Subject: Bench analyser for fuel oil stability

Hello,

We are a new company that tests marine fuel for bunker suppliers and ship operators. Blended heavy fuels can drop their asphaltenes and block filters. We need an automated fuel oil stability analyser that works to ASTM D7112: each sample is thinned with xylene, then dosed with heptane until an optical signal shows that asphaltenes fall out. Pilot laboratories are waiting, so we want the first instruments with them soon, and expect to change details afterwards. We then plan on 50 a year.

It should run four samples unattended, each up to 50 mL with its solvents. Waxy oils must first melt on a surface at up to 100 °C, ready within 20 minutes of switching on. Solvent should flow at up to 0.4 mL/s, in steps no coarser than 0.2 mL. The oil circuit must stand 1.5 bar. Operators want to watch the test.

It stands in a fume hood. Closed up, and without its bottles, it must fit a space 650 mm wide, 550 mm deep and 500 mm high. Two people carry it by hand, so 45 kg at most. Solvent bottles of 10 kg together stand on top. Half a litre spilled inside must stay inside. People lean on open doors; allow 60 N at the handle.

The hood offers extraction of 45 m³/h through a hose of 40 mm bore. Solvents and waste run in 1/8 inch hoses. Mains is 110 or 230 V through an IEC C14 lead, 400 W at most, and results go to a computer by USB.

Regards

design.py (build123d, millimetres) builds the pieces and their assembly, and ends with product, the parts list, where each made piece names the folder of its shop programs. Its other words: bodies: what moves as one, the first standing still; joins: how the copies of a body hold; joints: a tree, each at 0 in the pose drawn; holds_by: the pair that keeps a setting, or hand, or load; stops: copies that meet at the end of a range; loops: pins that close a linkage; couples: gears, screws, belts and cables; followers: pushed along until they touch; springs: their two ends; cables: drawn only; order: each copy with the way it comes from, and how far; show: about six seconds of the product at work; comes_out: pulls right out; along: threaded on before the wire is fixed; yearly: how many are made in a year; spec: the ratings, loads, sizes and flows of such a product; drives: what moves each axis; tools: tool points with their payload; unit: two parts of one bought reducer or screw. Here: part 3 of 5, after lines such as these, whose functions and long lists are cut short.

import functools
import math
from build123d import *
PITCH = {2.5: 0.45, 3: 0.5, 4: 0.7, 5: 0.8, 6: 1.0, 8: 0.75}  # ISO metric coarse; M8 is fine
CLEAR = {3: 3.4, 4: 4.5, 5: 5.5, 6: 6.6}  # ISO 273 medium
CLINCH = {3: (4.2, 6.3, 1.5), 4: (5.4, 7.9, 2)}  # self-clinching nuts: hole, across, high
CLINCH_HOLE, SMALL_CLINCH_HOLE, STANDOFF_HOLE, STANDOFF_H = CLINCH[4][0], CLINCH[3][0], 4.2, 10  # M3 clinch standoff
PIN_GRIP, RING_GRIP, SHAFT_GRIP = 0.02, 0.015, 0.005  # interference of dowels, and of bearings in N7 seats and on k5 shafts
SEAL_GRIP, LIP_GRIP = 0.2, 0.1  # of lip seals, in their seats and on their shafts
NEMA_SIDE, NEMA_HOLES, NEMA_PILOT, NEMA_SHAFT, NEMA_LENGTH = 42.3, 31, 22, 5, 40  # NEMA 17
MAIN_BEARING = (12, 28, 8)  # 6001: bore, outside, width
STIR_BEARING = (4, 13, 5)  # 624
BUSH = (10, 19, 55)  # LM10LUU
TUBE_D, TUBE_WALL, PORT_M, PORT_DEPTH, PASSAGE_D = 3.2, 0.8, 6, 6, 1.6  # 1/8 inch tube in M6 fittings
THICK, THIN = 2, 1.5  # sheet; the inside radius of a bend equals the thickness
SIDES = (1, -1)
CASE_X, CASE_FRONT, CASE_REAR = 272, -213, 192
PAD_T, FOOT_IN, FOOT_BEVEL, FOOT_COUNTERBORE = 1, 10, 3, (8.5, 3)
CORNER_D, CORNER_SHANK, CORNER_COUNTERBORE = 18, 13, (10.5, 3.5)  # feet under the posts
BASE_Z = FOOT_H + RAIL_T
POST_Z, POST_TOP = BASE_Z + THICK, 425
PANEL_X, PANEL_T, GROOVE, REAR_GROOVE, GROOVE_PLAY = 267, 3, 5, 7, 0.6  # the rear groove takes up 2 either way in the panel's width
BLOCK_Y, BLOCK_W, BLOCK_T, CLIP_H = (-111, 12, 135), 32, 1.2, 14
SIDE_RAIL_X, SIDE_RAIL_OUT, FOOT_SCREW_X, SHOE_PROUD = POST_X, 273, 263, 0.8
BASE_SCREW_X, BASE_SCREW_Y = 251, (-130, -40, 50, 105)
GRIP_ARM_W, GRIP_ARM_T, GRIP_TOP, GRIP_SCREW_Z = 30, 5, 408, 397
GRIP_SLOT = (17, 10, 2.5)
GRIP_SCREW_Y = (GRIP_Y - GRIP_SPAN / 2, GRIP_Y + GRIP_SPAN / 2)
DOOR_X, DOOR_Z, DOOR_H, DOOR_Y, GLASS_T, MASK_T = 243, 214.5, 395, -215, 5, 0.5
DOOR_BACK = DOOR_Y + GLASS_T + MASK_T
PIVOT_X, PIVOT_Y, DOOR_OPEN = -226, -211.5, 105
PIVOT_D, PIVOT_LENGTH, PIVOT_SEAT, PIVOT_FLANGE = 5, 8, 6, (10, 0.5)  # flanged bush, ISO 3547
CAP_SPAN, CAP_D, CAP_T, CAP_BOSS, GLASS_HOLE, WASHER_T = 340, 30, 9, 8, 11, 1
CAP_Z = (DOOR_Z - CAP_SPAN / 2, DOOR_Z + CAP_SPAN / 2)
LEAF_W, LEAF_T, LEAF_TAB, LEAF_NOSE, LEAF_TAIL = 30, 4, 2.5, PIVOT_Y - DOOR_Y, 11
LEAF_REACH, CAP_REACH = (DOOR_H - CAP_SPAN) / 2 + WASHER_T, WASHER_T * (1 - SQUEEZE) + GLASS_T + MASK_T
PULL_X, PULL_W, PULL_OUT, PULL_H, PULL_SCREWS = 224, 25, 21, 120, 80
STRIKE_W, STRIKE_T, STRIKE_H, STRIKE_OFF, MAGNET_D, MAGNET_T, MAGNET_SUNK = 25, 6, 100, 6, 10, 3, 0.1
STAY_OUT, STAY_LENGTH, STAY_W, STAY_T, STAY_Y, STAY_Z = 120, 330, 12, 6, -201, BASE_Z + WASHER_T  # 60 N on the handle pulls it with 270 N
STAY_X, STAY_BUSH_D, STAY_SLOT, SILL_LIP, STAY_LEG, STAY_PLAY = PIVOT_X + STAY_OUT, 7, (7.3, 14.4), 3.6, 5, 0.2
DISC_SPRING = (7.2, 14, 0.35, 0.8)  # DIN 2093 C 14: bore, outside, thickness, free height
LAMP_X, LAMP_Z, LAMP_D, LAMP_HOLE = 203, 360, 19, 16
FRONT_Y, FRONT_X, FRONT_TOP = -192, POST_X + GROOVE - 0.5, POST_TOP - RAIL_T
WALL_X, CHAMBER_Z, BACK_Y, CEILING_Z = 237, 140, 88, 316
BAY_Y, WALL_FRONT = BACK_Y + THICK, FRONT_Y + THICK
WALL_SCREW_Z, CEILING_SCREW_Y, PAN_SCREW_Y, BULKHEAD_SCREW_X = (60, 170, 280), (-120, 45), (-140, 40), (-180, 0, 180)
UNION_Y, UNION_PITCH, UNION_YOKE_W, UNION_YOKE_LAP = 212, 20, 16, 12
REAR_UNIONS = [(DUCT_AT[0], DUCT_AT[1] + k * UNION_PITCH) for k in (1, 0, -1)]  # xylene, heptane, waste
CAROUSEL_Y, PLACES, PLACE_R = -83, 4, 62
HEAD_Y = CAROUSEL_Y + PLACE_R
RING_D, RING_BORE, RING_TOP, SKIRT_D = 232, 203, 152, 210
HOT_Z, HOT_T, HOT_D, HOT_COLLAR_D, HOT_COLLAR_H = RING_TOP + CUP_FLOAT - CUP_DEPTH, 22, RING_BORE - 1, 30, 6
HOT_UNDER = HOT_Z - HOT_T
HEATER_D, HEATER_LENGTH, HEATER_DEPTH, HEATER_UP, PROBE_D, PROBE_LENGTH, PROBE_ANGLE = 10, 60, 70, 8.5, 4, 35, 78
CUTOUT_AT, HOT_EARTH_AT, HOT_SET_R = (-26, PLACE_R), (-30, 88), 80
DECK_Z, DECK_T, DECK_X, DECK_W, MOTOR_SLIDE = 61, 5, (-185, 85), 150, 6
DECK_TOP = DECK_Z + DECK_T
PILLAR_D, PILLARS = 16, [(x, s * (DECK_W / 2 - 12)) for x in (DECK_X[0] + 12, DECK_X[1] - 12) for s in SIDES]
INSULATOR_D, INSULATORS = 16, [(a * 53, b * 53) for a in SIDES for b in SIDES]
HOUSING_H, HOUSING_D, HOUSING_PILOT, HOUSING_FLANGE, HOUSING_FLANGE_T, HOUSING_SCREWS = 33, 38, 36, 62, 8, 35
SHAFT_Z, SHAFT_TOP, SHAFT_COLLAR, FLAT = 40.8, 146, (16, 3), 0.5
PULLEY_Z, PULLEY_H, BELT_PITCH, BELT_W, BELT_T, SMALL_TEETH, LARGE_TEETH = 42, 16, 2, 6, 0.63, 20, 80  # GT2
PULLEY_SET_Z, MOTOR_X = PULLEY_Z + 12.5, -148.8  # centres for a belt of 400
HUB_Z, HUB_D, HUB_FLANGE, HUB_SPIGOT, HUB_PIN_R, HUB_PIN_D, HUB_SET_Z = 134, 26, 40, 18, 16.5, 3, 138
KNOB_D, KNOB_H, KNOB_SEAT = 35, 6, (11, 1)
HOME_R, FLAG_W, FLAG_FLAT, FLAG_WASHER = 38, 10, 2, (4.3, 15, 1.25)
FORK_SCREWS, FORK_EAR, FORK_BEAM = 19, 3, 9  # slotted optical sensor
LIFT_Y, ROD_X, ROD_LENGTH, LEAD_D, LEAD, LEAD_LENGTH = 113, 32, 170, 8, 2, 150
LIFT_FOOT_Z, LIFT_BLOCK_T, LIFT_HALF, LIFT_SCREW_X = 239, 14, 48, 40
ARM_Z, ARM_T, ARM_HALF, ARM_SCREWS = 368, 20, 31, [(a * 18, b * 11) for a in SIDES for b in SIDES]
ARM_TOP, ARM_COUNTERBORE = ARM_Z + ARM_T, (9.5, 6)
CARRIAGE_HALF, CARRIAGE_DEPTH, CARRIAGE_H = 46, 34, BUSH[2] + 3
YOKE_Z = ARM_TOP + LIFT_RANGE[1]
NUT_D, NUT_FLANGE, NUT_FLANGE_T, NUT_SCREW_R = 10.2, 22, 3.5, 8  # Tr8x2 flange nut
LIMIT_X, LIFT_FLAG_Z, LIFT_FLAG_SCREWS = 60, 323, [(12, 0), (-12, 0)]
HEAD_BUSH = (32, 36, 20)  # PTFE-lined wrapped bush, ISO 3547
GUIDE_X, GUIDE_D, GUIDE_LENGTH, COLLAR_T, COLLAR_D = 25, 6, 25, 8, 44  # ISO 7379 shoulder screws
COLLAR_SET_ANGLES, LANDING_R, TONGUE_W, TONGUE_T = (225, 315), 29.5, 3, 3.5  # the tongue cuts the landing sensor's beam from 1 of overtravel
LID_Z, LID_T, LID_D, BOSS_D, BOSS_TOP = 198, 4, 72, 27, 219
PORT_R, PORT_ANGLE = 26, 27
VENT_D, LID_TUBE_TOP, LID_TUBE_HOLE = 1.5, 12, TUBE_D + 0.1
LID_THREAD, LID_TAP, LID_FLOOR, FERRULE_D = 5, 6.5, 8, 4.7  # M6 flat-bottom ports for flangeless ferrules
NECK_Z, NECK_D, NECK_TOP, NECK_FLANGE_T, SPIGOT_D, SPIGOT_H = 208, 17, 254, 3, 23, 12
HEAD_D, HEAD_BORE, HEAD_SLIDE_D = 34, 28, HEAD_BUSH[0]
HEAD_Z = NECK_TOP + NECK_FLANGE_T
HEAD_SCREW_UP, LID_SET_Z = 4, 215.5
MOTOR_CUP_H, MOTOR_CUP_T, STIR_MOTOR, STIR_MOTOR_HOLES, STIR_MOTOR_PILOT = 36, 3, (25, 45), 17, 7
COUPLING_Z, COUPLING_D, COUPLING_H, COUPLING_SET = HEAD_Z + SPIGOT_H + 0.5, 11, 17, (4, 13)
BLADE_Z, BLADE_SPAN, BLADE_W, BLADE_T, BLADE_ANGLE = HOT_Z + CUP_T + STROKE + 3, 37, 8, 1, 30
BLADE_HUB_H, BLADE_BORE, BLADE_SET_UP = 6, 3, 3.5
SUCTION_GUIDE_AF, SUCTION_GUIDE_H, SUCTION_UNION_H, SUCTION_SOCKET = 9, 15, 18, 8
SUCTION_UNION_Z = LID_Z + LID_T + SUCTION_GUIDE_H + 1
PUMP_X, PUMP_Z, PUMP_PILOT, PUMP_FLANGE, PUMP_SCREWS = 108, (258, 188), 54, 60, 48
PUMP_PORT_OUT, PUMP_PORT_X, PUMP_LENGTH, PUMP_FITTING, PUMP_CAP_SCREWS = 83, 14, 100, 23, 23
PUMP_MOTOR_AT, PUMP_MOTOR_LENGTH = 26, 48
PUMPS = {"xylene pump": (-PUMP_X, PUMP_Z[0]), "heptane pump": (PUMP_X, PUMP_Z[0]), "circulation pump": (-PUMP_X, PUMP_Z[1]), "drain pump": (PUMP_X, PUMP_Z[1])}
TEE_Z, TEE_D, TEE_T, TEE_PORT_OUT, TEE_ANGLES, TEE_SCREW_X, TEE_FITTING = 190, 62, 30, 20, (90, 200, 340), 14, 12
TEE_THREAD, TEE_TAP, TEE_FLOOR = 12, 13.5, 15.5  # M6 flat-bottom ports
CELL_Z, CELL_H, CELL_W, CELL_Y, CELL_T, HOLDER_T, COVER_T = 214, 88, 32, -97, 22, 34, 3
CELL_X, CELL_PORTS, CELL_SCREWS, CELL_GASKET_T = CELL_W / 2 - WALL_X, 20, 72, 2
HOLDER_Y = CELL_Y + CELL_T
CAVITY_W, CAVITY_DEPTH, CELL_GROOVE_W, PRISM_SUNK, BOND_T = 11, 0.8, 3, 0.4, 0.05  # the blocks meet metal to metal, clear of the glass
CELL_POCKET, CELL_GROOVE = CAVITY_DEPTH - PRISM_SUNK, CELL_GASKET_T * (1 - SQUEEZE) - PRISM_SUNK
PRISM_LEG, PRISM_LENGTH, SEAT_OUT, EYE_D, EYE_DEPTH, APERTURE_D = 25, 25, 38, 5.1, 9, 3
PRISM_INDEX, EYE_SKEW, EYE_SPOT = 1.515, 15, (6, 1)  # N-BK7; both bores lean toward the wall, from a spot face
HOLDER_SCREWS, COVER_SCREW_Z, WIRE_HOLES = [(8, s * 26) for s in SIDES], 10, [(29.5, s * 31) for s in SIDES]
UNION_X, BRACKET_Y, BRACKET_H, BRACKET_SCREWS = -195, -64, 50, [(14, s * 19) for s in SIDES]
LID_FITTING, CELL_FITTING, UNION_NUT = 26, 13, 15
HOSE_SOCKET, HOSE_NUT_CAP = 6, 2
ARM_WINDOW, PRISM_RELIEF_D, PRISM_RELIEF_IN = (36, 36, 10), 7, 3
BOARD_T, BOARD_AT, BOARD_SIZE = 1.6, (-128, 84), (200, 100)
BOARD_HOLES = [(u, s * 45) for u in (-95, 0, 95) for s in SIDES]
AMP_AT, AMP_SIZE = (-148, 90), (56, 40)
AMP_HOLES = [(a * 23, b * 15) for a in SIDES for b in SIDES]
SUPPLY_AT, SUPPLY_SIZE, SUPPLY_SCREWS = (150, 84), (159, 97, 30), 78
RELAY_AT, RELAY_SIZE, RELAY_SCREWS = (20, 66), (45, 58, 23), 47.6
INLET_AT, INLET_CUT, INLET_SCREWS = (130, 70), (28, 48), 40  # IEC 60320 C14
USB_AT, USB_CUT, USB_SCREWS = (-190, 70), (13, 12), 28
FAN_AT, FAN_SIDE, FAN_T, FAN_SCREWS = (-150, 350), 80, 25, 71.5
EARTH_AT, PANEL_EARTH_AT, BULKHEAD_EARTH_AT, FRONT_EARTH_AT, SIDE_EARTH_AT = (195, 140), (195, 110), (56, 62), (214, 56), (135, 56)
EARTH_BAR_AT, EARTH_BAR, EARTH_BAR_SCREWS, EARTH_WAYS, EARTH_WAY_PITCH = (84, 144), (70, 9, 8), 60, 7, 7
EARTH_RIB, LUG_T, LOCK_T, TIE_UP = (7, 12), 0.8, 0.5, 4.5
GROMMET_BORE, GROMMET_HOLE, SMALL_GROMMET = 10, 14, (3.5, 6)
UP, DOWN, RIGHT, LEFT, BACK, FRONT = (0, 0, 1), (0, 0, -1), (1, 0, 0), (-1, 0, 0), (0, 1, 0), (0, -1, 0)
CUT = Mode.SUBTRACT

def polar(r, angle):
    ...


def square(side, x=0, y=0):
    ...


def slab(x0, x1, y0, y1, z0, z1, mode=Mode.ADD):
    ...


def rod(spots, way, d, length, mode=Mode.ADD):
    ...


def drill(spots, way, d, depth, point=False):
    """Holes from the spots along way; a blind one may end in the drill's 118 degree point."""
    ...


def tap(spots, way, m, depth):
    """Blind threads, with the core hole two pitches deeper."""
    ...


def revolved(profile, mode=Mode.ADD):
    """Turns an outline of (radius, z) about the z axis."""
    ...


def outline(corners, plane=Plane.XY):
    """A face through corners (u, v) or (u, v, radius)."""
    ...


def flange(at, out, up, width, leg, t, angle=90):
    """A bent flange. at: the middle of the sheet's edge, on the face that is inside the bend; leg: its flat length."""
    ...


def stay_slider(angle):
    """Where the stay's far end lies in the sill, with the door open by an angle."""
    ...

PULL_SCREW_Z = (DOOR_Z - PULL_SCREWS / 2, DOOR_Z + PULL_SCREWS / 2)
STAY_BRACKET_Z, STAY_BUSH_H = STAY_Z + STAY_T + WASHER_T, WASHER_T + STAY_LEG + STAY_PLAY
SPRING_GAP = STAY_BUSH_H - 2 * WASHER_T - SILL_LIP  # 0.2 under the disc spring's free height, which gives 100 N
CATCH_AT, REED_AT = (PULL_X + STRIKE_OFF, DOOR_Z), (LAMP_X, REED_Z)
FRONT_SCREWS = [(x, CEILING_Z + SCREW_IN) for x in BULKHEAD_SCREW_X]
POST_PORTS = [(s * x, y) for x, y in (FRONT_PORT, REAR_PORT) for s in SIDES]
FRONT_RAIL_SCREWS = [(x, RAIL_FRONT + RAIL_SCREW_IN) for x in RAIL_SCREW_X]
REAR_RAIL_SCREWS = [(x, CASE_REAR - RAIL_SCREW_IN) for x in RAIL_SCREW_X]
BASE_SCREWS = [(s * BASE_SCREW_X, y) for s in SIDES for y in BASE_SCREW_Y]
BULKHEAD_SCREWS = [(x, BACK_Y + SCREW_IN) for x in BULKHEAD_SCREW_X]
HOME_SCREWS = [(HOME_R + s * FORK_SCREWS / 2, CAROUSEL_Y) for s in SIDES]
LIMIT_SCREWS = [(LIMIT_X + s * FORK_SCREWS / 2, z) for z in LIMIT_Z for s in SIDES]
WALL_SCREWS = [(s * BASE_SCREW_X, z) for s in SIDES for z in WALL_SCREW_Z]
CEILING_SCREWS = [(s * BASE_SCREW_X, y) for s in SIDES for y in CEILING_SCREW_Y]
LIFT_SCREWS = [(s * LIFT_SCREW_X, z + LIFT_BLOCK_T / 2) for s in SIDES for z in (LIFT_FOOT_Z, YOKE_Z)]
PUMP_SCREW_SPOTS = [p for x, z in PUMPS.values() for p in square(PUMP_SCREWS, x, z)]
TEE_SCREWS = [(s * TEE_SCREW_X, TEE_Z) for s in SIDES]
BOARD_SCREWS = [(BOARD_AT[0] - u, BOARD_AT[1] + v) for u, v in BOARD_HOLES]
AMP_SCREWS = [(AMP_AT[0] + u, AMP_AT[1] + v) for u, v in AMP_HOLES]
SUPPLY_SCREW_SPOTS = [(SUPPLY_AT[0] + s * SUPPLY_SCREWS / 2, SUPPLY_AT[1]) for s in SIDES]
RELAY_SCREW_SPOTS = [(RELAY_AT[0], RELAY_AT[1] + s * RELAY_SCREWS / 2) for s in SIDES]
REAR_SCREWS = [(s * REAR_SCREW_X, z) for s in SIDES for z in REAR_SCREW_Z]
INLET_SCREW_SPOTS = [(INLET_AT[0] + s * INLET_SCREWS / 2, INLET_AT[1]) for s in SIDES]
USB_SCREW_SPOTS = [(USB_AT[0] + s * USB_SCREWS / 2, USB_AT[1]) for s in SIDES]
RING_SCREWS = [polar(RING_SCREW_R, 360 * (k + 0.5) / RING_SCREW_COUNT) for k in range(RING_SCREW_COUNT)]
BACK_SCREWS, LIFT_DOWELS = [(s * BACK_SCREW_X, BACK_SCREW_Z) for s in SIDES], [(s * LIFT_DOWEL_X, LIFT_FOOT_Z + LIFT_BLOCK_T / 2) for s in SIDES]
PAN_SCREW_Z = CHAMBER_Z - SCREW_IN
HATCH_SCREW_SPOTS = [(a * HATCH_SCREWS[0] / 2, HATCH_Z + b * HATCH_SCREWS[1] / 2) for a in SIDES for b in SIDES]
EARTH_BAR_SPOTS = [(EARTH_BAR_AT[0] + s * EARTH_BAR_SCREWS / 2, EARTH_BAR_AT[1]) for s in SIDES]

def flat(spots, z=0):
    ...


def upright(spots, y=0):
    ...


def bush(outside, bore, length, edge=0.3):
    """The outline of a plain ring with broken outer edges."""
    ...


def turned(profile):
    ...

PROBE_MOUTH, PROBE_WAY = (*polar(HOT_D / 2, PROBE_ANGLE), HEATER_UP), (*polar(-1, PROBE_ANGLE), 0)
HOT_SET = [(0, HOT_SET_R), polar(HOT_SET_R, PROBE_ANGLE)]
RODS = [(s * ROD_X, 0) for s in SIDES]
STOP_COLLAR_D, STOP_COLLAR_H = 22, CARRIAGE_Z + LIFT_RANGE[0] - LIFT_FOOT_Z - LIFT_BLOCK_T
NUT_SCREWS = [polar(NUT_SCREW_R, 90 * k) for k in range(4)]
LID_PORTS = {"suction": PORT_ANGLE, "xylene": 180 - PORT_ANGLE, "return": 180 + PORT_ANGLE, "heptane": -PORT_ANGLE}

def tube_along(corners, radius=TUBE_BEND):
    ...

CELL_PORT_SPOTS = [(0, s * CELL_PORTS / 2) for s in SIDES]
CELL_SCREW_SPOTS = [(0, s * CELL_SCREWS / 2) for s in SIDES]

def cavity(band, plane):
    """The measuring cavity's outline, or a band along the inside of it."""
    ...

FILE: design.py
def make_cell_block():
    """Oil enters by the lower passage and leaves by the upper; y = 0 is its front."""
    with BuildPart() as block:
        slab(-CELL_W / 2, CELL_W / 2, 0, CELL_T, -CELL_H / 2, CELL_H / 2)
        extrude(cavity(0, Plane.XZ.offset(-CELL_T)), CELL_POCKET, dir=FRONT, mode=CUT)
        extrude(cavity(CELL_GROOVE_W, Plane.XZ.offset(-CELL_T)), CELL_GROOVE, dir=FRONT, mode=CUT)
        tap(upright(CELL_PORT_SPOTS), BACK, PORT_M, PORT_DEPTH + 1.5)
        drill(upright(CELL_PORT_SPOTS), BACK, PASSAGE_D, CELL_T)
        drill(upright(CELL_SCREW_SPOTS), BACK, CLEAR[5], CELL_T)
    return block.part


def make_cell_gasket():
    """Lies in the block's groove and bears on the prism alone."""
    with BuildPart() as gasket:
        extrude(cavity(CELL_GASKET_T, Plane.XZ), CELL_GASKET_T / 2, both=True)
    return gasket.part


PRISM_H, HOLDER_POCKET = PRISM_LEG / math.sqrt(2), (CELL_W + PRISM_LENGTH) / 2
PRISM_SEAT = PRISM_H + PRISM_SUNK + BOND_T * math.sqrt(2)
EYE_REACH, EYE_WALL = SEAT_OUT * math.sqrt(2), CELL_H / 2 - 3
EYE_COS, EYE_SIN = polar(1, EYE_SKEW)
EYE_ASIDE = PRISM_LEG / 2 * math.tan(math.asin(EYE_SIN / PRISM_INDEX)) + (SEAT_OUT - PRISM_LEG / 2) * EYE_SIN / EYE_COS  # refracted, both axes meet in the middle of the cavity
EYE_WAYS = [Vector(EYE_SIN, *polar(-EYE_COS, s * 45)) for s in SIDES]
EYES = [(Vector(-EYE_ASIDE, *polar(SEAT_OUT, s * 45)) + way * EYE_SPOT[1], way) for s, way in zip(SIDES, EYE_WAYS)]
APERTURE_DEPTH = (SEAT_OUT - PRISM_LEG / 2) / EYE_COS


def make_prism_holder():
    """Two matt black bores meet the prism's short faces, at 45 degrees to the cavity as seen from the side; its pockets open toward the chamber wall."""
    side = Plane.YZ.offset(-CELL_W / 2)
    with BuildPart() as holder:
        slab(-CELL_W / 2, CELL_W / 2, 0, HOLDER_T, -CELL_H / 2, CELL_H / 2)
        extrude(outline([(0, -PRISM_SEAT), (PRISM_SEAT, 0), (0, PRISM_SEAT)], side), HOLDER_POCKET, dir=RIGHT, mode=CUT)
        drill([(-CELL_W / 2, PRISM_H - PRISM_RELIEF_IN, 0)], RIGHT, PRISM_RELIEF_D, HOLDER_POCKET)
        for s in SIDES:
            extrude(outline([(HOLDER_T, s * (EYE_REACH - HOLDER_T)), (EYE_REACH - EYE_WALL, s * EYE_WALL, 3), (HOLDER_T, s * EYE_WALL)], side), HOLDER_POCKET, dir=RIGHT, mode=CUT)
        for mouth, way in EYES:
            drill([mouth], -way, EYE_SPOT[0], 2 * EYE_SPOT[1])
            drill([mouth], way, EYE_D, EYE_DEPTH, point=True)
            drill([mouth], way, APERTURE_D, APERTURE_DEPTH)
        tap(upright(CELL_SCREW_SPOTS), BACK, 5, 9)
        tap([(-CELL_W / 2, y, z) for y, z in HOLDER_SCREWS], RIGHT, 4, 8)
        tap([(0, HOLDER_T, s * COVER_SCREW_Z) for s in SIDES], FRONT, 3, 6.5)
        tap([(CELL_W / 2, BRACKET_Y - HOLDER_Y + y, z) for y, z in BRACKET_SCREWS], LEFT, 3, 6)
    return holder.part


def make_holder_cover():
    with BuildPart() as cover:
        slab(-CELL_W / 2, CELL_W / 2, 0, COVER_T, -CELL_H / 2, CELL_H / 2)
        drill([(0, 0, s * COVER_SCREW_Z) for s in SIDES], BACK, CLEAR[3], COVER_T)
    return cover.part


UNION_OUT = UNION_X - CELL_X - CELL_W / 2


def make_union_bracket():
    """x = 0 lies on the side of the prism holder, y = 0 is its front."""
    with BuildPart() as bracket:
        slab(0, THIN, 2 * THIN, 20, -BRACKET_H / 2, BRACKET_H / 2)
        flange((THIN, 2 * THIN, 0), FRONT, RIGHT, BRACKET_H, UNION_OUT + 7 - 2 * THIN, THIN)
        drill([(0, y, z) for y, z in BRACKET_SCREWS], RIGHT, CLEAR[3], THIN)
        drill([(UNION_OUT, 0, z) for _, z in CELL_PORT_SPOTS], BACK, PORT_M + 0.3, THIN)
    return bracket.part


LOOP_SPAN, LOOP_OUT, LOOP_LEG, LOOP_BEND = UNION_X - CELL_X, 30, BRACKET_Y - CELL_Y - 5, 9
LOOP_PATH = [(0, 3, 0), (0, -LOOP_OUT, 0), (LOOP_SPAN, -LOOP_OUT, 0), (LOOP_SPAN, LOOP_LEG, 0)]


def make_cell_tube():
    """From a port on the cell's front round to its union; y = 0 is the cell's front."""
    return tube_along(LOOP_PATH, LOOP_BEND)


# ---------------------------------------------------------------- circuit boards
def board(size, holes):
    with BuildPart() as bare:
        with BuildSketch():
            Rectangle(*size)
        extrude(amount=BOARD_T)
        drill(flat(holes), UP, 3.2, BOARD_T)
    return bare.part

def make_controller_board():
    return board(BOARD_SIZE, BOARD_HOLES)


def make_amplifier_board():
    return board(AMP_SIZE, AMP_HOLES)


# ---------------------------------------------------------------- bought parts
HEADS = {"ISO4762": {3: (5.5, 3, 2.5), 4: (7, 4, 3), 5: (8.5, 5, 4)}, "ISO7380": {3: (5.7, 1.65, 2), 4: (7.6, 2.2, 2.5), 5: (9.5, 2.75, 3)}}  # across, high, key


def hexagon(flats, z0, z1, mode=Mode.ADD):
    with BuildSketch(Plane.XY.offset(z0)) as section:
        RegularPolygon(flats / 2, 6, major_radius=False)
    extrude(section.sketch, z1 - z0, mode=mode)


def thread(male, d, start, end, pitch=None):
    return {"male": male, "d": d, "pitch": pitch or PITCH[d], "from": list(start), "to": list(end)}


@functools.cache
def make_screw(standard, m, length):
    tip = [(0, -length), (0.38 * m, -length), (m / 2, 0.12 * m - length), (m / 2, 0)]
    with BuildPart() as screw:
        if standard == "ISO4026":
            revolved([*tip, (0, 0)])
            hexagon(m / 2, -1.5, 0, CUT)
        else:
            d, h, key = HEADS[standard][m]
            crown = [(d / 2, 0.9 * h), (0.45 * d, h)] if standard == "ISO4762" else [(d / 2, 0.15 * h), (0.45 * d, 0.4 * h), (0.33 * d, 0.78 * h), (0.22 * d, h)]
            revolved([*tip, (d / 2, 0), *crown, (0, h)])
            hexagon(key, 0.45 * h, h, CUT)
    return screw.part


@functools.cache
def make_ring(bore, outside, width):
    return turned([(bore / 2, 0), (outside / 2, 0), (outside / 2, width), (bore / 2, width)])


def make_lip_seal(shaft, seat, width):
    r, lip = (seat + SEAL_GRIP) / 2, (shaft - LIP_GRIP) / 2
    return turned([(shaft / 2 + 1, 0), (r, 0), (r, width), (shaft / 2 + 1, width), (lip, 0.7 * width), (lip, 0.5 * width)])


def make_pivot_bush():
    """z = 0 lies on the rail, and z points into it."""
    bore, r, (across, thick) = PIVOT_D / 2 + 0.02, (PIVOT_SEAT + PIN_GRIP) / 2, PIVOT_FLANGE
    return turned([(bore, -thick), (across / 2, -thick), (across / 2, 0), (r, 0), (r, PIVOT_LENGTH - thick), (bore, PIVOT_LENGTH - thick)])


def make_head_bush():
    bore, outside, length = HEAD_BUSH
    return turned(bush(outside + PIN_GRIP, bore + 0.04, length, 0.5))


def make_disc_spring():
    """As fitted; its inner edge lies on z = 0."""
    bore, outside, thick, _ = DISC_SPRING
    return turned([(bore / 2, 0), (outside / 2, SPRING_GAP - thick), (outside / 2, SPRING_GAP), (bore / 2, thick)])


def make_weld_stud():
    """ISO 13918 PT, M4 x 10."""
    return turned([(0, 0), (2.75, 0), (2.75, 0.8), (2, 0.8), (2, 9.5), (1.5, 10), (0, 10)])


def make_o_ring(bore, cord):
    with BuildPart() as ring:
        Torus((bore + cord) / 2, cord / 2)
    return ring.part


@functools.cache
def make_lock_nut():
    """M4, with a nylon insert."""
    with BuildPart() as nut:
        hexagon(7, 0, 3.2)
        revolved([(0, 3.2), (3.3, 3.2), (3.3, 4.3), (2.8, 5), (0, 5)])
        drill([(0, 0, 0)], UP, 4, 5)
    return nut.part


@functools.cache
def make_nut(m, flats, high):
    with BuildPart() as nut:
        hexagon(flats, 0, high)
        drill([(0, 0, 0)], UP, m, high)
    return nut.part


@functools.cache
def make_pin(d, length):
    return turned(bush(d, 0, length, 0.3))


@functools.cache
def make_clinch_nut(m):
    hole, across, high = CLINCH[m]
    return turned([(m / 2, -0.9), (hole / 2, -0.9), (hole / 2, 0), (across / 2, 0), (across / 2, high), (m / 2, high)])


@functools.cache
def make_grommet(sheet, bore=GROMMET_BORE, hole=GROMMET_HOLE):
    """z = 0 to the sheet's thickness lies in the hole."""
    r, lip = hole / 2, hole - bore / 2
    return turned([(bore / 2, -1.5), (lip, -1.5), (lip, 0), (r, 0), (r, sheet), (lip, sheet), (lip, sheet + 1.5), (bore / 2, sheet + 1.5)])


def make_guide_screw():
    with BuildPart() as screw:
        revolved([(0, -9.5), (2, -9.5), (2.5, -9), (2.5, 0), (GUIDE_D / 2, 0), (GUIDE_D / 2, GUIDE_LENGTH), (5, GUIDE_LENGTH), (5, GUIDE_LENGTH + 4.5), (0, GUIDE_LENGTH + 4.5)])
        hexagon(3, GUIDE_LENGTH + 2, GUIDE_LENGTH + 4.5, CUT)
    return screw.part


NEMA_THREADS = [thread(False, 3, (x, y, 0), (x, y, -4.5)) for x, y in square(NEMA_HOLES)]


@functools.cache
def make_stator(length, shaft, face_holes=True):
    """NEMA 17; z = 0 is its face."""
    with BuildPart() as stator:
        with BuildSketch():
            Rectangle(NEMA_SIDE, NEMA_SIDE)
            chamfer(vertices(), 4)
        extrude(amount=-length)
        slab(-8, 8, NEMA_SIDE / 2, NEMA_SIDE / 2 + 5, 2 - length, 10 - length)  # socket
        if face_holes:
            rod([(0, 0, 0)], UP, NEMA_PILOT, 2)
            drill(flat(square(NEMA_HOLES)), DOWN, 3, 5.5)
        drill([(0, 0, 2)], DOWN, shaft + 0.1, length - 1)
        drill([(0, 0, -8)], DOWN, 26, length - 16)
    return stator.part


def rotor(length, shaft, out):
    rod([(0, 0, 3.1 - length)], UP, shaft, length - 3.1 + out)
    rod([(0, 0, -8.1)], DOWN, 25.6, length - 16.2)


def make_carousel_rotor():
    with BuildPart() as part:
        rotor(NEMA_LENGTH, NEMA_SHAFT, 24)
        slab(NEMA_SHAFT / 2 - FLAT, 4, -4, 4, 7, 24, CUT)
    return part.part


def make_lead_screw():
    with BuildPart() as part:
        rotor(NEMA_LENGTH, LEAD_D, LEAD_LENGTH)
    return part.part


def make_lead_nut():
    with BuildPart() as nut:
        revolved([(LEAD_D / 2 + 0.03, -10), (NUT_D / 2, -10), (NUT_D / 2, 0), (NUT_FLANGE / 2, 0), (NUT_FLANGE / 2, NUT_FLANGE_T), (LEAD_D / 2 + 0.03, NUT_FLANGE_T)])
        drill(flat(NUT_SCREWS), UP, 3.5, NUT_FLANGE_T)
    return nut.part


def pulley_radius(teeth):
    return teeth * BELT_PITCH / (2 * math.pi) - 0.254


def make_pulley(teeth, bore, hub, set_screw):
    r = pulley_radius(teeth)
    with BuildPart() as pulley:
        with BuildSketch(Plane.XY.offset(1)):
            Circle(r)
            with PolarLocations(r - 0.2, teeth):
                Circle(0.55, mode=CUT)
        extrude(amount=BELT_W + 1)
        rod([(0, 0, 0), (0, 0, BELT_W + 2)], UP, 2 * r + 4, 1)
        rod([(0, 0, BELT_W + 3)], UP, hub, PULLEY_H - BELT_W - 3)
        drill([(0, 0, 0)], UP, bore, PULLEY_H)
        drill([(0, 0, PULLEY_SET_Z - PULLEY_Z)], RIGHT, set_screw, hub / 2)
    return pulley.part


def make_belt():
    """The belt's back; its teeth lie in the pulleys' grooves."""
    angle = 90 + math.degrees(math.asin((pulley_radius(LARGE_TEETH) - pulley_radius(SMALL_TEETH)) / -MOTOR_X))
    with BuildPart() as belt:
        for grow, mode in ((BELT_T, Mode.ADD), (0, CUT)):
            large, small = pulley_radius(LARGE_TEETH) + grow, pulley_radius(SMALL_TEETH) + grow
            on_large = [Vector(polar(large, a)) for a in (angle, 0, -angle)]
            on_small = [Vector(polar(small, a)) + Vector(MOTOR_X, 0) for a in (-angle, 180, angle)]
            with BuildSketch():
                with BuildLine():
                    ThreePointArc(*on_large)
                    Line(on_large[2], on_small[0])
                    ThreePointArc(*on_small)
                    Line(on_small[2], on_large[0])
                make_face()
            extrude(amount=BELT_W, dir=UP, mode=mode)
    return belt.part


@functools.cache
def make_fork_sensor():
    """The slot runs along y."""
    with BuildPart() as fork:
        slab(-12.7, 12.7, -3.2, 3.2, 0, FORK_EAR)
        slab(-6.3, 6.3, -3.2, 3.2, 0, FORK_BEAM + 3)
        slab(-2.5, 2.5, -4, 4, FORK_EAR + 1, FORK_BEAM + 3, CUT)
        drill([(s * FORK_SCREWS / 2, 0, 0) for s in SIDES], UP, 3.3, FORK_EAR)
    return fork.part


def make_stirrer_motor():
    d, length = STIR_MOTOR
    with BuildPart() as motor:
        rod([(0, 0, 0)], UP, d, length)
        rod([(0, 0, 0)], DOWN, STIR_MOTOR_PILOT, 2.5)
        drill([(0, 0, -2.5)], UP, 4.1, length - 2)
        drill([(0, 0, 6)], UP, 18.4, length - 16)
        drill([(0, s * STIR_MOTOR_HOLES / 2, 0) for s in SIDES], UP, 3, 4.5)
    return motor.part


def make_stirrer_rotor():
    with BuildPart() as part:
        rod([(0, 0, -14)], UP, 4, STIR_MOTOR[1] + 9.4)
        rod([(0, 0, 6.1)], UP, 18, STIR_MOTOR[1] - 16.2)
        slab(2 - FLAT, 3, -3, 3, -14, -6, CUT)
    return part.part


# A pump's parts have z = 0 on the back of the bulkhead, and z toward the door.
PUMP_NUT, PUMP_RING, PISTON_D = (40, 62), (62, 70), 6.35


def make_pump_body():
    with BuildPart() as body:
        with BuildSketch():
            RectangleRounded(PUMP_FLANGE, PUMP_FLANGE, 5)
        extrude(amount=-6)
        slab(-21, 21, -21, 21, -PUMP_MOTOR_AT, -6)
        slab(-6, 6, -27, -21, -22, -10)  # index sensor
        revolved([(0, 0), (PUMP_PILOT / 2, 0), (PUMP_PILOT / 2, THICK), (20, THICK), (20, PUMP_NUT[0]), (24, PUMP_NUT[0]), (25, PUMP_NUT[0] + 1), (25, PUMP_NUT[0] + 8),
                  (23, PUMP_NUT[0] + 8), (23, PUMP_NUT[0] + 11), (25, PUMP_NUT[0] + 11), (25, PUMP_NUT[1]), (0, PUMP_NUT[1])])
        drill([(0, 0, -PUMP_MOTOR_AT)], UP, PISTON_D + 0.1, PUMP_MOTOR_AT + PUMP_NUT[1])
        drill(flat(square(PUMP_SCREWS)), DOWN, 4, 6)
    return body.part


def make_pump_ring():
    low, high = PUMP_RING
    return turned([(16, low), (26.5, low), (26.5, high - 1.5), (25, high), (16, high)])


def make_pump_head():
    with BuildPart() as head:
        revolved([(0, PUMP_RING[0]), (16, PUMP_RING[0]), (16, PUMP_RING[1] + 3), (15, PUMP_RING[1] + 4), (11, PUMP_RING[1] + 4), (11, PUMP_LENGTH), (0, PUMP_LENGTH)])
        with BuildSketch(Plane.XY.offset(PUMP_LENGTH)):
            Ellipse(11.5, PUMP_CAP_SCREWS / 2 + 4.5)
        extrude(amount=-9)
        rod([(-PUMP_PORT_X, 0, PUMP_PORT_OUT)], RIGHT, 15, 2 * PUMP_PORT_X)
        drill([(0, 0, PUMP_RING[0])], UP, 11, PUMP_LENGTH)
        drill([(-PUMP_PORT_X, 0, PUMP_PORT_OUT)], RIGHT, PASSAGE_D, 2 * PUMP_PORT_X)
        for s in SIDES:
            drill([(s * PUMP_PORT_X, 0, PUMP_PORT_OUT)], (-s, 0, 0), PORT_M, PORT_DEPTH + 0.6)
        drill([(0, s * PUMP_CAP_SCREWS / 2, PUMP_LENGTH) for s in SIDES], DOWN, 3, 7)
    return head.part


def make_pump_liner():
    with BuildPart() as liner:
        rod([(0, 0, PUMP_RING[0])], UP, 11, PUMP_LENGTH - PUMP_RING[0])
        drill([(0, 0, PUMP_RING[0])], UP, PISTON_D + 0.1, PUMP_LENGTH - PUMP_RING[0] - 6)
        drill([(-6, 0, PUMP_PORT_OUT)], RIGHT, PASSAGE_D, 12)
    return liner.part


def make_pump_piston():
    """Rotor, spindle and ceramic piston, whose flat opens the two ports in turn; z = 0 is the motor's face."""
    tip = PUMP_MOTOR_AT + PUMP_PORT_OUT + 7
    with BuildPart() as piston:
        rotor(PUMP_MOTOR_LENGTH, PISTON_D, tip)
        slab(PISTON_D / 2 - 1, 4, -4, 4, tip - 12, tip, CUT)
    return piston.part


def plastic_fitting(d, length, nose):
    return turned([*nose, (0.36 * d, 0.25 * length), (d / 2, 0.3 * length), (d / 2, length - 1), (d / 2 - 1, length),
                   (TUBE_D / 2 + 0.1, length), (TUBE_D / 2 + 0.1, 0.5 * length), (PASSAGE_D / 2, 0.5 * length)])


@functools.cache
def make_pump_fitting():
    d = 15
    return plastic_fitting(d, PUMP_FITTING, [(PASSAGE_D / 2, -PORT_DEPTH), (PORT_M / 2, -PORT_DEPTH), (PORT_M / 2, 0), (0.36 * d, 0)])


def ferrule_nose(bore, threaded, floor):
    """A thread that ends in a flangeless ferrule: the fitting's own cone closes it on the tube and presses its face on the port's flat floor, while the head stays clear."""
    return [(bore / 2, -floor), (FERRULE_D / 2, -floor), (FERRULE_D / 2, -threaded), (PORT_M / 2, -threaded), (PORT_M / 2, 1.5)]


@functools.cache
def make_tee_fitting():
    return plastic_fitting(10, TEE_FITTING, ferrule_nose(PASSAGE_D, TEE_THREAD, TEE_FLOOR))


def hose_tail(top, tube_end):
    """The outline of a threaded tail with a hose's socket, down to the end of the steel tube below it."""
    socket = TUBE_D / 2 + 0.05
    return [(PORT_M / 2, top), (socket, top), (socket, top - HOSE_SOCKET), (PASSAGE_D / 2, top - HOSE_SOCKET), (PASSAGE_D / 2, tube_end), (TUBE_D / 2, tube_end)]


def spanner_flats(z, high):
    with BuildSketch(Plane.XY.offset(z)) as section:
        RegularPolygon(4, 6, major_radius=False)
        Circle(TUBE_D / 2 + 0.5, mode=CUT)
    extrude(section.sketch, high)


@functools.cache
def make_lid_fitting():
    """Joins a lid tube, which stands in it from below and is gripped by its ferrule, to a hose, which a hose nut holds in its top."""
    with BuildPart() as fitting:
        revolved([*ferrule_nose(TUBE_D, LID_THREAD, LID_FLOOR), *hose_tail(LID_FITTING, LID_TUBE_TOP - LID_T)])
        spanner_flats(1.5, LID_FITTING / 2)
    return fitting.part


def make_suction_union():
    """Rides on the suction tube, and joins it to its hose."""
    with BuildPart() as union:
        revolved([(TUBE_D / 2, 0), (PORT_M / 2, 0), *hose_tail(SUCTION_UNION_H, SUCTION_SOCKET)])
        spanner_flats(0, SUCTION_SOCKET)
    return union.part


def compression_end(length, way=1):
    hexagon(8, 0, way * 0.25 * length)
    rod([(0, 0, 0)], (0, 0, way), PORT_M, length)
    hexagon(8, way * 0.45 * length, way * length)


@functools.cache
def make_tube_fitting(length):
    """A compression fitting, bored through for 1/8 inch tube."""
    with BuildPart() as fitting:
        compression_end(length)
        rod([(0, 0, 0)], DOWN, PORT_M, PORT_DEPTH)
        drill([(0, 0, length)], DOWN, TUBE_D, length + PORT_DEPTH)
    return fitting.part


UNION_TAIL = 14


@functools.cache
def make_union(length):
    """A bulkhead union for 1/8 inch tube."""
    with BuildPart() as union:
        compression_end(length)
        rod([(0, 0, 0)], DOWN, PORT_M, UNION_TAIL)
        drill([(0, 0, length)], DOWN, TUBE_D, length - 5)
        drill([(0, 0, -UNION_TAIL)], UP, TUBE_D + 0.1, HOSE_SOCKET)
        drill([(0, 0, length)], DOWN, PASSAGE_D, length + UNION_TAIL)
    return union.part


@functools.cache
def make_hose_nut():
    """Draws a ferrule onto the hose at the tail of a union or lid fitting; z = 0 is the tail's end."""
    with BuildPart() as nut:
        hexagon(8, -PORT_DEPTH, HOSE_NUT_CAP)
        drill([(0, 0, 0)], DOWN, PORT_M, PORT_DEPTH)
        drill([(0, 0, 0)], UP, TUBE_D + 0.2, HOSE_NUT_CAP)
    return nut.part


def make_prism():
    with BuildPart() as prism:
        extrude(outline([(0, -PRISM_H), (PRISM_H, 0), (0, PRISM_H)], Plane.YZ), PRISM_LENGTH / 2, both=True)
    return prism.part


@functools.cache
def make_eye():
    """A 5 mm lamp or photodiode."""
    with BuildPart() as eye:
        revolved([(0, 0), (2.9, 0), (2.9, 1), (2.5, 1), (2.5, 6.1), (2.1, 7.5), (1.2, 8.3), (0, 8.6)])
        slab(-1.5, 1.5, -0.25, 0.25, -4, 0)
    return eye.part


def make_cutout():
    with BuildPart() as cutout:
        rod([(0, 0, 0)], DOWN, 4, 6)
        hexagon(16, 0, 4)
        rod([(0, 0, 4)], UP, 15, 8)
        slab(-2.4, 2.4, -14, 14, 10, 10.8)
    return cutout.part


def make_earth_lug():
    with BuildPart() as lug:
        with BuildSketch():
            Circle(4)
            with Locations((6, 0)):
                Rectangle(12, 4)
            Circle(2.15, mode=CUT)
        extrude(amount=LUG_T)
        rod([(7, 0, 2)], RIGHT, 3.8, 7)
    return lug.part


def make_earth_bar():
    length, width, height = EARTH_BAR
    with BuildPart() as bar:
        slab(-length / 2, length / 2, -width / 2, width / 2, 0, height)
        drill([(s * EARTH_BAR_SCREWS / 2, 0, 0) for s in SIDES], UP, CLEAR[3], height)
        drill([((k - (EARTH_WAYS - 1) / 2) * EARTH_WAY_PITCH, 0, height) for k in range(EARTH_WAYS)], DOWN, 2.6, 5)
    return bar.part


@functools.cache
def make_cable_tie():
    """A mount with its tie; the cable runs along x."""
    with BuildPart() as tie:
        slab(-9.5, 9.5, -9.5, 9.5, 0, 1.5)
        rod([(-1.25, 0, TIE_UP)], RIGHT, 6.6, 2.5)
        drill([(-1.25, 0, TIE_UP)], RIGHT, 3.6, 2.5)
    return tie.part


def make_head_plug():
    """Closes the head tube and grips the stirrer's cable."""
    r = HEAD_BORE / 2
    return turned([(1.5, -6), (r - 0.5, -6), (r + 0.15, -5), (r + 0.15, 0), (r + 1, 0), (r + 1, 1.5), (1.5, 1.5)])


LAMP_OUT, REED_OUT = 16, 11


def make_lamp():
    return turned([(0, -22), (LAMP_HOLE / 2, -22), (LAMP_HOLE / 2, 0), (LAMP_D / 2, 0), (LAMP_D / 2, LAMP_OUT - 1), (LAMP_D / 2 - 1, LAMP_OUT), (7, LAMP_OUT), (7, LAMP_OUT - 3), (0, LAMP_OUT - 3)])


def make_reed_switch():
    return turned([(0, -18), (4, -18), (4, 0), (5.5, 0), (5.5, REED_OUT), (0, REED_OUT)])


def make_power_supply():
    w, h, t = SUPPLY_SIZE
    with BuildPart() as supply:
        slab(-w / 2, w / 2, -h / 2, h / 2, 0, t)
        slab(w / 2 - 14, w / 2, -h / 2 + 12, h / 2, t - 12, t, CUT)  # terminal strip
        drill([(s * SUPPLY_SCREWS / 2, 0, 0) for s in SIDES], UP, 3, 5)
    return supply.part


def make_relay():
    w, h, t = RELAY_SIZE
    with BuildPart() as relay:
        slab(-w / 2, w / 2, -h / 2, h / 2, 0, t)
        for s in SIDES:
            slab(-6, 6, s * (RELAY_SCREWS / 2 - 6), s * h / 2, 3, t, CUT)
        drill([(0, s * RELAY_SCREWS / 2, 0) for s in SIDES], UP, CLEAR[4], 3)
    return relay.part


INLET_DEPTH = 40


def make_inlet():
    w, h = INLET_CUT
    with BuildPart() as inlet:
        with BuildSketch():
            RectangleRounded(w, h, 1.5)
        extrude(amount=-INLET_DEPTH)
        with BuildSketch():
            RectangleRounded(INLET_SCREWS + 9, h + 8, 5)
        extrude(amount=3)
        slab(-12, 12, -21, -5, -14, 3, CUT)
        for x, y in ((-7, -15), (0, -11), (7, -15)):
            slab(x - 1, x + 1, y - 2, y + 2, -14, -1)
        slab(-10, 10, -2, 6, 3, 4)  # fuse drawer
        slab(-9, 9, 10, 21, 3, 7)  # rocker
        drill([(s * INLET_SCREWS / 2, 0, 0) for s in SIDES], UP, CLEAR[3], 3)
    return inlet.part


def make_usb_socket():
    with BuildPart() as socket:
        with BuildSketch():
            SlotOverall(USB_SCREWS + 9, 14)
        extrude(amount=-8)
        slab(-8, 8, -7, 7, -24, 0)
        slab(-4.3, 4.3, -4, 4, -9, 0, CUT)
        drill([(s * USB_SCREWS / 2, 0, 0) for s in SIDES], DOWN, 3, 7)
    return socket.part


def make_fan():
    with BuildPart() as fan:
        with BuildSketch():
            RectangleRounded(FAN_SIDE, FAN_SIDE, 4)
            Circle(FAN_SIDE / 2 - 2, mode=CUT)
            Circle(16)
        extrude(amount=FAN_T)
        with Locations((0, 0, FAN_T / 2)), PolarLocations(25, 7):
            Box(28, 18, 1.2, rotation=(40, 0, 0))
        drill(flat(square(FAN_SCREWS)), UP, CLEAR[4], FAN_T)
    return fan.part


# ---------------------------------------------------------------- where the small parts sit
BUTTON, CAP, GRUB = "ISO7380", "ISO4762", "ISO4026"
BOARD_Y, AMP_X, REAR_Y = BACK_Y + STANDOFF_H, STANDOFF_H - WALL_X - THIN, CASE_REAR + THICK
DOOR_FACE, COVER_Y, MOTOR_Z = DOOR_Y - WASHER_T, HOLDER_Y + HOLDER_T, HEAD_Z + MOTOR_CUP_H
CELL_SIDE, LID_TOP, TAPE_Y = CELL_X + CELL_W / 2, LID_Z + LID_T, (-150, -60, 50, 165)
ROD_Z = (LIFT_FOOT_Z + YOKE_Z + LIFT_BLOCK_T - ROD_LENGTH) / 2
CAP_Y, PAN_UNDER, LANDING_Y = DOOR_BACK - CAP_REACH, CHAMBER_Z - THIN, HEAD_Y + LANDING_R


def around(spots, y, z):
    """Spots about a vertical axis in the middle plane."""
    return [(u, y + v, z) for u, v in spots]


def facing(point, way, x_dir=None):
    return Plane(point, z_dir=way, x_dir=x_dir).location


def going(spots, way):
    return [(p, way) for p in spots]


def against(way):
    return tuple(-v for v in way)


# name: standard, thread, length, and each screw's seat with the way its shank points
# Set screws, and the screws of door, stay, carousel, lift, head, pumps and shoes, go in with medium threadlocker.
SCREWS = {
    "Rail screw": (BUTTON, 4, 8, going(flat(FRONT_RAIL_SCREWS + REAR_RAIL_SCREWS + [p for p in BASE_SCREWS if p[1] > BAY_Y], POST_Z), DOWN)),
    "Top rail screw": (BUTTON, 4, 8, going(flat(FRONT_RAIL_SCREWS, POST_TOP + THICK), DOWN)),
    "Foot screw": (BUTTON, 4, 8, going([(s * FOOT_SCREW_X, y, FOOT_COUNTERBORE[1]) for s in SIDES for y in BLOCK_Y], UP)),
    "Shoe screw": (BUTTON, 5, 20, going(flat(POST_PORTS, PAD_T + CORNER_COUNTERBORE[1]), UP)),
    "Top screw": (BUTTON, 5, 12, going(flat(POST_PORTS, POST_TOP + THICK), DOWN)),
    "Front handle screw": (BUTTON, 5, 16, [((s * (CASE_X + GRIP_ARM_T - GRIP_SLOT[2]), GRIP_SCREW_Y[0], GRIP_SCREW_Z), (-s, 0, 0)) for s in SIDES]),
    "Rear handle screw": (BUTTON, 5, 10, [((s * (CASE_X + GRIP_ARM_T - GRIP_SLOT[2]), GRIP_SCREW_Y[1], GRIP_SCREW_Z), (-s, 0, 0)) for s in SIDES]),
    "Rear panel screw": (BUTTON, 4, 8, going(upright(REAR_SCREWS, REAR_Y), FRONT)),
    "Front panel screw": (BUTTON, 4, 8, going(upright(FRONT_SCREWS, FRONT_Y), BACK)),
    "Door post screw": (BUTTON, 4, 8, going(upright([CATCH_AT], WALL_FRONT), FRONT)),
    "Service cover screw": (BUTTON, 4, 6, going(upright(HATCH_SCREW_SPOTS, FRONT_Y - THIN), BACK)),
    "Stay screw": (BUTTON, 5, 12, [((STAY_X, STAY_Y, STAY_Z + STAY_T + STAY_BUSH_H), DOWN), ((stay_slider(0), STAY_Y, STAY_Z - STAY_BUSH_H), UP)]),
    "Hinge screw": (BUTTON, 5, 12, going([(PIVOT_X, DOOR_BACK + LEAF_T, z) for z in CAP_Z], FRONT)),
    "Door handle screw": (BUTTON, 4, 20, going([(PULL_X, DOOR_BACK + STRIKE_T, z) for z in PULL_SCREW_Z], FRONT)),
    "Bulkhead screw": (BUTTON, 4, 8, going(flat(BULKHEAD_SCREWS, BASE_Z), UP)),
    "Wall foot screw": (BUTTON, 4, 10, going(flat([p for p in BASE_SCREWS if p[1] < BAY_Y], POST_Z + THIN), DOWN)),
    "Wall screw": (BUTTON, 4, 8, going(upright(WALL_SCREWS, BAY_Y), FRONT)),
    "Back wall screw": (BUTTON, 4, 8, going(upright(BACK_SCREWS, BACK_Y), BACK)),
    "Ceiling screw": (BUTTON, 4, 8, going(flat(CEILING_SCREWS, CEILING_Z + THICK), DOWN)),
    "Chamber floor screw": (BUTTON, 4, 8, [((s * (WALL_X + THIN), y, PAN_SCREW_Z), (-s, 0, 0)) for s in SIDES for y in PAN_SCREW_Y]),
    "Pillar screw": (BUTTON, 5, 10, going(around(PILLARS, CAROUSEL_Y, BASE_Z), UP)),
    "Deck screw": (CAP, 5, 12, going(around(PILLARS, CAROUSEL_Y, DECK_TOP), DOWN)),
    "Hot plate screw": (CAP, 4, 50, going(around(INSULATORS, CAROUSEL_Y, DECK_Z), UP)),
    "Housing screw": (CAP, 4, 12, going(around(square(HOUSING_SCREWS), CAROUSEL_Y, DECK_Z), UP)),
    "Carousel motor screw": (CAP, 3, 8, going(around(square(NEMA_HOLES, MOTOR_X), CAROUSEL_Y, DECK_Z), UP)),
    "Large pulley set screw": (GRUB, 4, 6, [((MAIN_BEARING[0] / 2 - FLAT + 6, CAROUSEL_Y, PULLEY_SET_Z), LEFT)]),
    "Small pulley set screw": (GRUB, 3, 5, [((MOTOR_X + NEMA_SHAFT / 2 - FLAT + 5, CAROUSEL_Y, PULLEY_SET_Z), LEFT)]),
    "Home flag screw": (CAP, 4, 10, [((0, CAROUSEL_Y, PULLEY_Z - THIN - FLAG_WASHER[2]), UP)]),
    "Home sensor screw": (CAP, 3, 8, going(flat(HOME_SCREWS, POST_Z + FORK_EAR), DOWN)),
    "Ring screw": (BUTTON, 3, 6, going(around(RING_SCREWS, CAROUSEL_Y, PAN_UNDER), UP)),
    "Hub set screw": (GRUB, 4, 6, [((MAIN_BEARING[0] / 2 - FLAT + 6, CAROUSEL_Y, HUB_SET_Z), LEFT)]),
    "Knob screw": (BUTTON, 5, 20, [((0, CAROUSEL_Y, RING_TOP + KNOB_H - KNOB_SEAT[1]), DOWN)]),
    "Heater set screw": (GRUB, 3, 4, going(around(HOT_SET[:1], CAROUSEL_Y, HOT_UNDER + HEATER_UP - HEATER_D / 2 - 4), UP)),
    "Probe set screw": (GRUB, 3, 6, going(around(HOT_SET[1:], CAROUSEL_Y, HOT_UNDER + HEATER_UP - PROBE_D / 2 - 6), UP)),
    "Panel earth screw": (CAP, 4, 6, [((s * (PANEL_X - EARTH_RIB[0] - LUG_T - LOCK_T), *SIDE_EARTH_AT), (s, 0, 0)) for s in SIDES]),
    "Earth bar screw": (CAP, 3, 12, going(flat(EARTH_BAR_SPOTS, POST_Z + EARTH_BAR[2]), DOWN)),
    "Earth screw": (CAP, 4, 8, going(around([HOT_EARTH_AT], CAROUSEL_Y, HOT_UNDER - LUG_T - LOCK_T), UP)),
    "Lift screw": (BUTTON, 4, 10, going(upright(LIFT_SCREWS, BACK_Y), BACK)),
    "Rod set screw": (GRUB, 4, 8, going([(x, LIFT_Y + BUSH[0] / 2 + 8, z + LIFT_BLOCK_T / 2) for z in (LIFT_FOOT_Z, YOKE_Z) for x, _ in RODS], FRONT)),
    "Stop collar screw": (GRUB, 4, 6, going([(x, LIFT_Y + BUSH[0] / 2 + 6, LIFT_FOOT_Z + LIFT_BLOCK_T + STOP_COLLAR_H / 2) for x, _ in RODS], FRONT)),

    "Lift motor screw": (CAP, 3, 18, going(around(square(NEMA_HOLES), LIFT_Y, LIFT_FOOT_Z + LIFT_BLOCK_T), DOWN)),
    "Lead nut screw": (CAP, 3, 10, going(around(NUT_SCREWS, LIFT_Y, ARM_Z + NUT_FLANGE_T), DOWN)),
    "Arm screw": (CAP, 5, 25, going(around(ARM_SCREWS, LIFT_Y, ARM_TOP - ARM_COUNTERBORE[1]), DOWN)),
    "Lift flag screw": (BUTTON, 3, 6, going([(x, LIFT_Y + CARRIAGE_DEPTH / 2 + THIN, LIFT_FLAG_Z + z) for x, z in LIFT_FLAG_SCREWS], FRONT)),
    "Limit sensor screw": (CAP, 3, 8, going(upright(LIMIT_SCREWS, BAY_Y + FORK_EAR), FRONT)),
    "Landing sensor screw": (CAP, 3, 8, going([(s * FORK_SCREWS / 2, LANDING_Y, ARM_TOP + FORK_EAR) for s in SIDES], DOWN)),
    "Collar set screw": (GRUB, 4, 6, [(*around([polar(HEAD_SLIDE_D / 2 - 0.03 + 6, a)], HEAD_Y, ARM_TOP + COLLAR_T / 2), (*polar(-1, a), 0)) for a in COLLAR_SET_ANGLES]),
    "Head screw": (BUTTON, 3, 10, [((s * HEAD_D / 2, HEAD_Y, HEAD_Z + HEAD_SCREW_UP), (-s, 0, 0)) for s in SIDES]),
    "Stirrer motor screw": (CAP, 3, 6, going([(0, HEAD_Y + s * STIR_MOTOR_HOLES / 2, MOTOR_Z - MOTOR_CUP_T) for s in SIDES], UP)),
    "Coupling set screw": (GRUB, 3, 4, going([(STIR_BEARING[0] / 2 - FLAT + 4, HEAD_Y, COUPLING_Z + z) for z in COUPLING_SET], LEFT)),
    "Lid set screw": (GRUB, 4, 5, [((0, HEAD_Y + NECK_D / 2 - 0.015 + 5, LID_SET_Z), FRONT)]),
    "Propeller set screw": (GRUB, 3, 3, [((BLADE_BORE / 2 - FLAT + 3, HEAD_Y, BLADE_Z + BLADE_T + BLADE_SET_UP), LEFT)]),
    "Pump screw": (BUTTON, 4, 8, going(upright(PUMP_SCREW_SPOTS, BACK_Y), BACK)),
    "Pump cap screw": (BUTTON, 3, 6, going([(x, BAY_Y - PUMP_LENGTH, z + s * PUMP_CAP_SCREWS / 2) for x, z in PUMPS.values() for s in SIDES], BACK)),
    "Tee screw": (BUTTON, 4, 12, going(upright(TEE_SCREWS, BAY_Y), FRONT)),
    "Cell screw": (CAP, 5, 30, going([(CELL_X, CELL_Y - 1, CELL_Z + z) for _, z in CELL_SCREW_SPOTS], BACK)),
    "Detector screw": (BUTTON, 4, 8, going([(-WALL_X - THIN, HOLDER_Y + y, CELL_Z + z) for y, z in HOLDER_SCREWS], RIGHT)),
    "Cover screw": (BUTTON, 3, 8, going([(CELL_X, COVER_Y + COVER_T, CELL_Z + s * COVER_SCREW_Z) for s in SIDES], FRONT)),
    "Bracket screw": (BUTTON, 3, 6, going([(CELL_SIDE + THIN, BRACKET_Y + y, CELL_Z + z) for y, z in BRACKET_SCREWS], LEFT)),
    "Controller screw": (BUTTON, 3, 6, going(upright(BOARD_SCREWS, BOARD_Y + BOARD_T), FRONT)),
    "Amplifier screw": (BUTTON, 3, 6, going([(AMP_X + BOARD_T, y, z) for y, z in AMP_SCREWS], LEFT)),
    "Supply screw": (BUTTON, 3, 5, going(upright(SUPPLY_SCREW_SPOTS, BACK_Y), BACK)),
    "Relay screw": (BUTTON, 4, 10, going(upright(RELAY_SCREW_SPOTS, BAY_Y + 3), FRONT)),
    "Inlet screw": (BUTTON, 3, 8, going(upright(INLET_SCREW_SPOTS, REAR_Y + 3), FRONT)),
    "USB screw": (BUTTON, 3, 8, going(upright(USB_SCREW_SPOTS, REAR_Y), FRONT)),
    "Fan screw": (CAP, 4, 35, going(upright(square(FAN_SCREWS, *FAN_AT), REAR_Y), FRONT)),
}

# name: the sheet of each, its seat and the way that it stands out from there
CLINCH_NUTS = {
    "Bulkhead nut": [("Bulkhead-1", p, UP) for p in flat(BULKHEAD_SCREWS, POST_Z + THICK)] + [("Bulkhead-1", p, FRONT) for p in upright(RELAY_SCREW_SPOTS, BACK_Y)],
    "Back wall nut": [("Bulkhead-1", p, BACK) for p in upright(BACK_SCREWS, BAY_Y)],
    **{f"{side} wall nut": [(f"{side} wall-1", (s * BASE_SCREW_X, BACK_Y - THIN, z), FRONT) for z in WALL_SCREW_Z]
       + [(f"{side} wall-1", (s * BASE_SCREW_X, y, CEILING_Z - THIN), DOWN) for y in CEILING_SCREW_Y] for side, s in (("Right", 1), ("Left", -1))},
    "Home sensor nut": [("Floor plate-1", p, DOWN) for p in flat(HOME_SCREWS, BASE_Z)],
    "Earth bar nut": [("Floor plate-1", p, DOWN) for p in flat(EARTH_BAR_SPOTS, BASE_Z)],
    "Service cover nut": [("Front panel-1", p, BACK) for p in upright(HATCH_SCREW_SPOTS, WALL_FRONT)],
    "Limit sensor nut": [("Bulkhead-1", p, FRONT) for p in upright(LIMIT_SCREWS, BACK_Y)],
    "Inlet nut": [("Rear panel-1", p, FRONT) for p in upright(INLET_SCREW_SPOTS, CASE_REAR)],
    "Ceiling nut": [("Ceiling-1", p, BACK) for p in upright(FRONT_SCREWS, WALL_FRONT + THICK)],
    "Chamber floor nut": [(f"Pan bracket-{k + 1}", (s * (WALL_X - THIN), y, PAN_SCREW_Z), (-s, 0, 0)) for k, s in enumerate(SIDES) for y in PAN_SCREW_Y],
}
SMALL_NUTS = ("Home sensor nut", "Earth bar nut", "Limit sensor nut", "Inlet nut")
PUMP_PORTS = [((x + s * PUMP_PORT_X, BAY_Y - PUMP_PORT_OUT, z), (s, 0, 0)) for x, z in PUMPS.values() for s in SIDES]
TEE_PORTS = [((polar(TEE_D / 2, a)[0], BACK_Y - TEE_PORT_OUT, TEE_Z + polar(TEE_D / 2, a)[1]), (polar(1, a)[0], 0, polar(1, a)[1])) for a in TEE_ANGLES]
LID_SPOTS = {name: (polar(PORT_R, a)[0], HEAD_Y + polar(PORT_R, a)[1]) for name, a in LID_PORTS.items()}
SUCTION_SPOT, *FITTING_SPOTS = LID_SPOTS.values()
EYE_SEATS = [(Vector(CELL_X, HOLDER_Y, CELL_Z) + mouth - way, way) for mouth, way in EYES]
HEATER_TAIL = (0, CAROUSEL_Y + HOT_D / 2 - HEATER_DEPTH + HEATER_LENGTH, HOT_UNDER + HEATER_UP)
PROBE_TAIL = Vector(0, CAROUSEL_Y, HOT_UNDER) + Vector(PROBE_MOUTH) - Vector(PROBE_WAY) * 5
# each earth lug's seat, the way that it stands out from there, and the way of its wire; the coat is masked under them
STUD_SEATS = {"Floor plate-1": ((*EARTH_AT, POST_Z), UP, LEFT), "Rear panel-1": (upright([PANEL_EARTH_AT], CASE_REAR)[0], FRONT, DOWN),
              "Bulkhead-1": (upright([BULKHEAD_EARTH_AT], BAY_Y)[0], BACK, DOWN), "Front panel-1": (upright([FRONT_EARTH_AT], WALL_FRONT)[0], BACK, DOWN)}
EARTH_SEATS = [*STUD_SEATS.values(), (around([HOT_EARTH_AT], CAROUSEL_Y, HOT_UNDER)[0], DOWN, BACK), *[((s * (PANEL_X - EARTH_RIB[0]), *SIDE_EARTH_AT), (-s, 0, 0), DOWN) for s in SIDES]]
# the cable held: the piece that the mount sticks to, its seat, the way that it stands out, and the way of the cable
TIES = {
    "stirrer": ("Ceiling-1", (-100, 25, CEILING_Z + THICK), UP, FRONT), "lamp": ("Ceiling-1", (-66, -20, CEILING_Z + THICK), UP, FRONT),
    "chamber lamp": ("Ceiling-1", (-84, -40, CEILING_Z + THICK), UP, FRONT),
    "lamp, front": ("Ceiling-1", (140, -110, CEILING_Z + THICK), UP, RIGHT), "door": ("Right wall-1", (WALL_X, -40, 90), LEFT, FRONT),
    "amplifier": ("Left wall-1", (-WALL_X, 0, 66), RIGHT, FRONT), "home": ("Floor plate-1", (HOME_R, -10, POST_Z), UP, FRONT),
    "front earth": ("Floor plate-1", (FRONT_EARTH_AT[0], -60, POST_Z), UP, FRONT), "left earth": ("Floor plate-1", (-100, EARTH_BAR_AT[1], POST_Z), UP, LEFT),
    "landing": ("Lift arm-1", (0, LANDING_Y + 22, ARM_TOP), UP, FRONT)}
# the tails that take a hose and its nut: two at the cell, three at the rear, four on the lid
UNION_ENDS = [*[((UNION_X, BRACKET_Y + UNION_TAIL, CELL_Z + z), BACK) for _, z in CELL_PORT_SPOTS], *[(p, FRONT) for p in upright(REAR_UNIONS, UNION_Y - UNION_TAIL)],
              ((*SUCTION_SPOT, SUCTION_UNION_Z + SUCTION_UNION_H), UP), *[(p, UP) for p in flat(FITTING_SPOTS, LID_TOP + LID_FITTING)]]


def screws(name):
    standard, m, length, seats = SCREWS[name]
    return [facing(p, against(way)) * make_screw(standard, m, length) for p, way in seats]


def clinch_nuts(name):
    return [facing(p, way) * make_clinch_nut(3 if name in SMALL_NUTS else 4) for _, p, way in CLINCH_NUTS[name]]
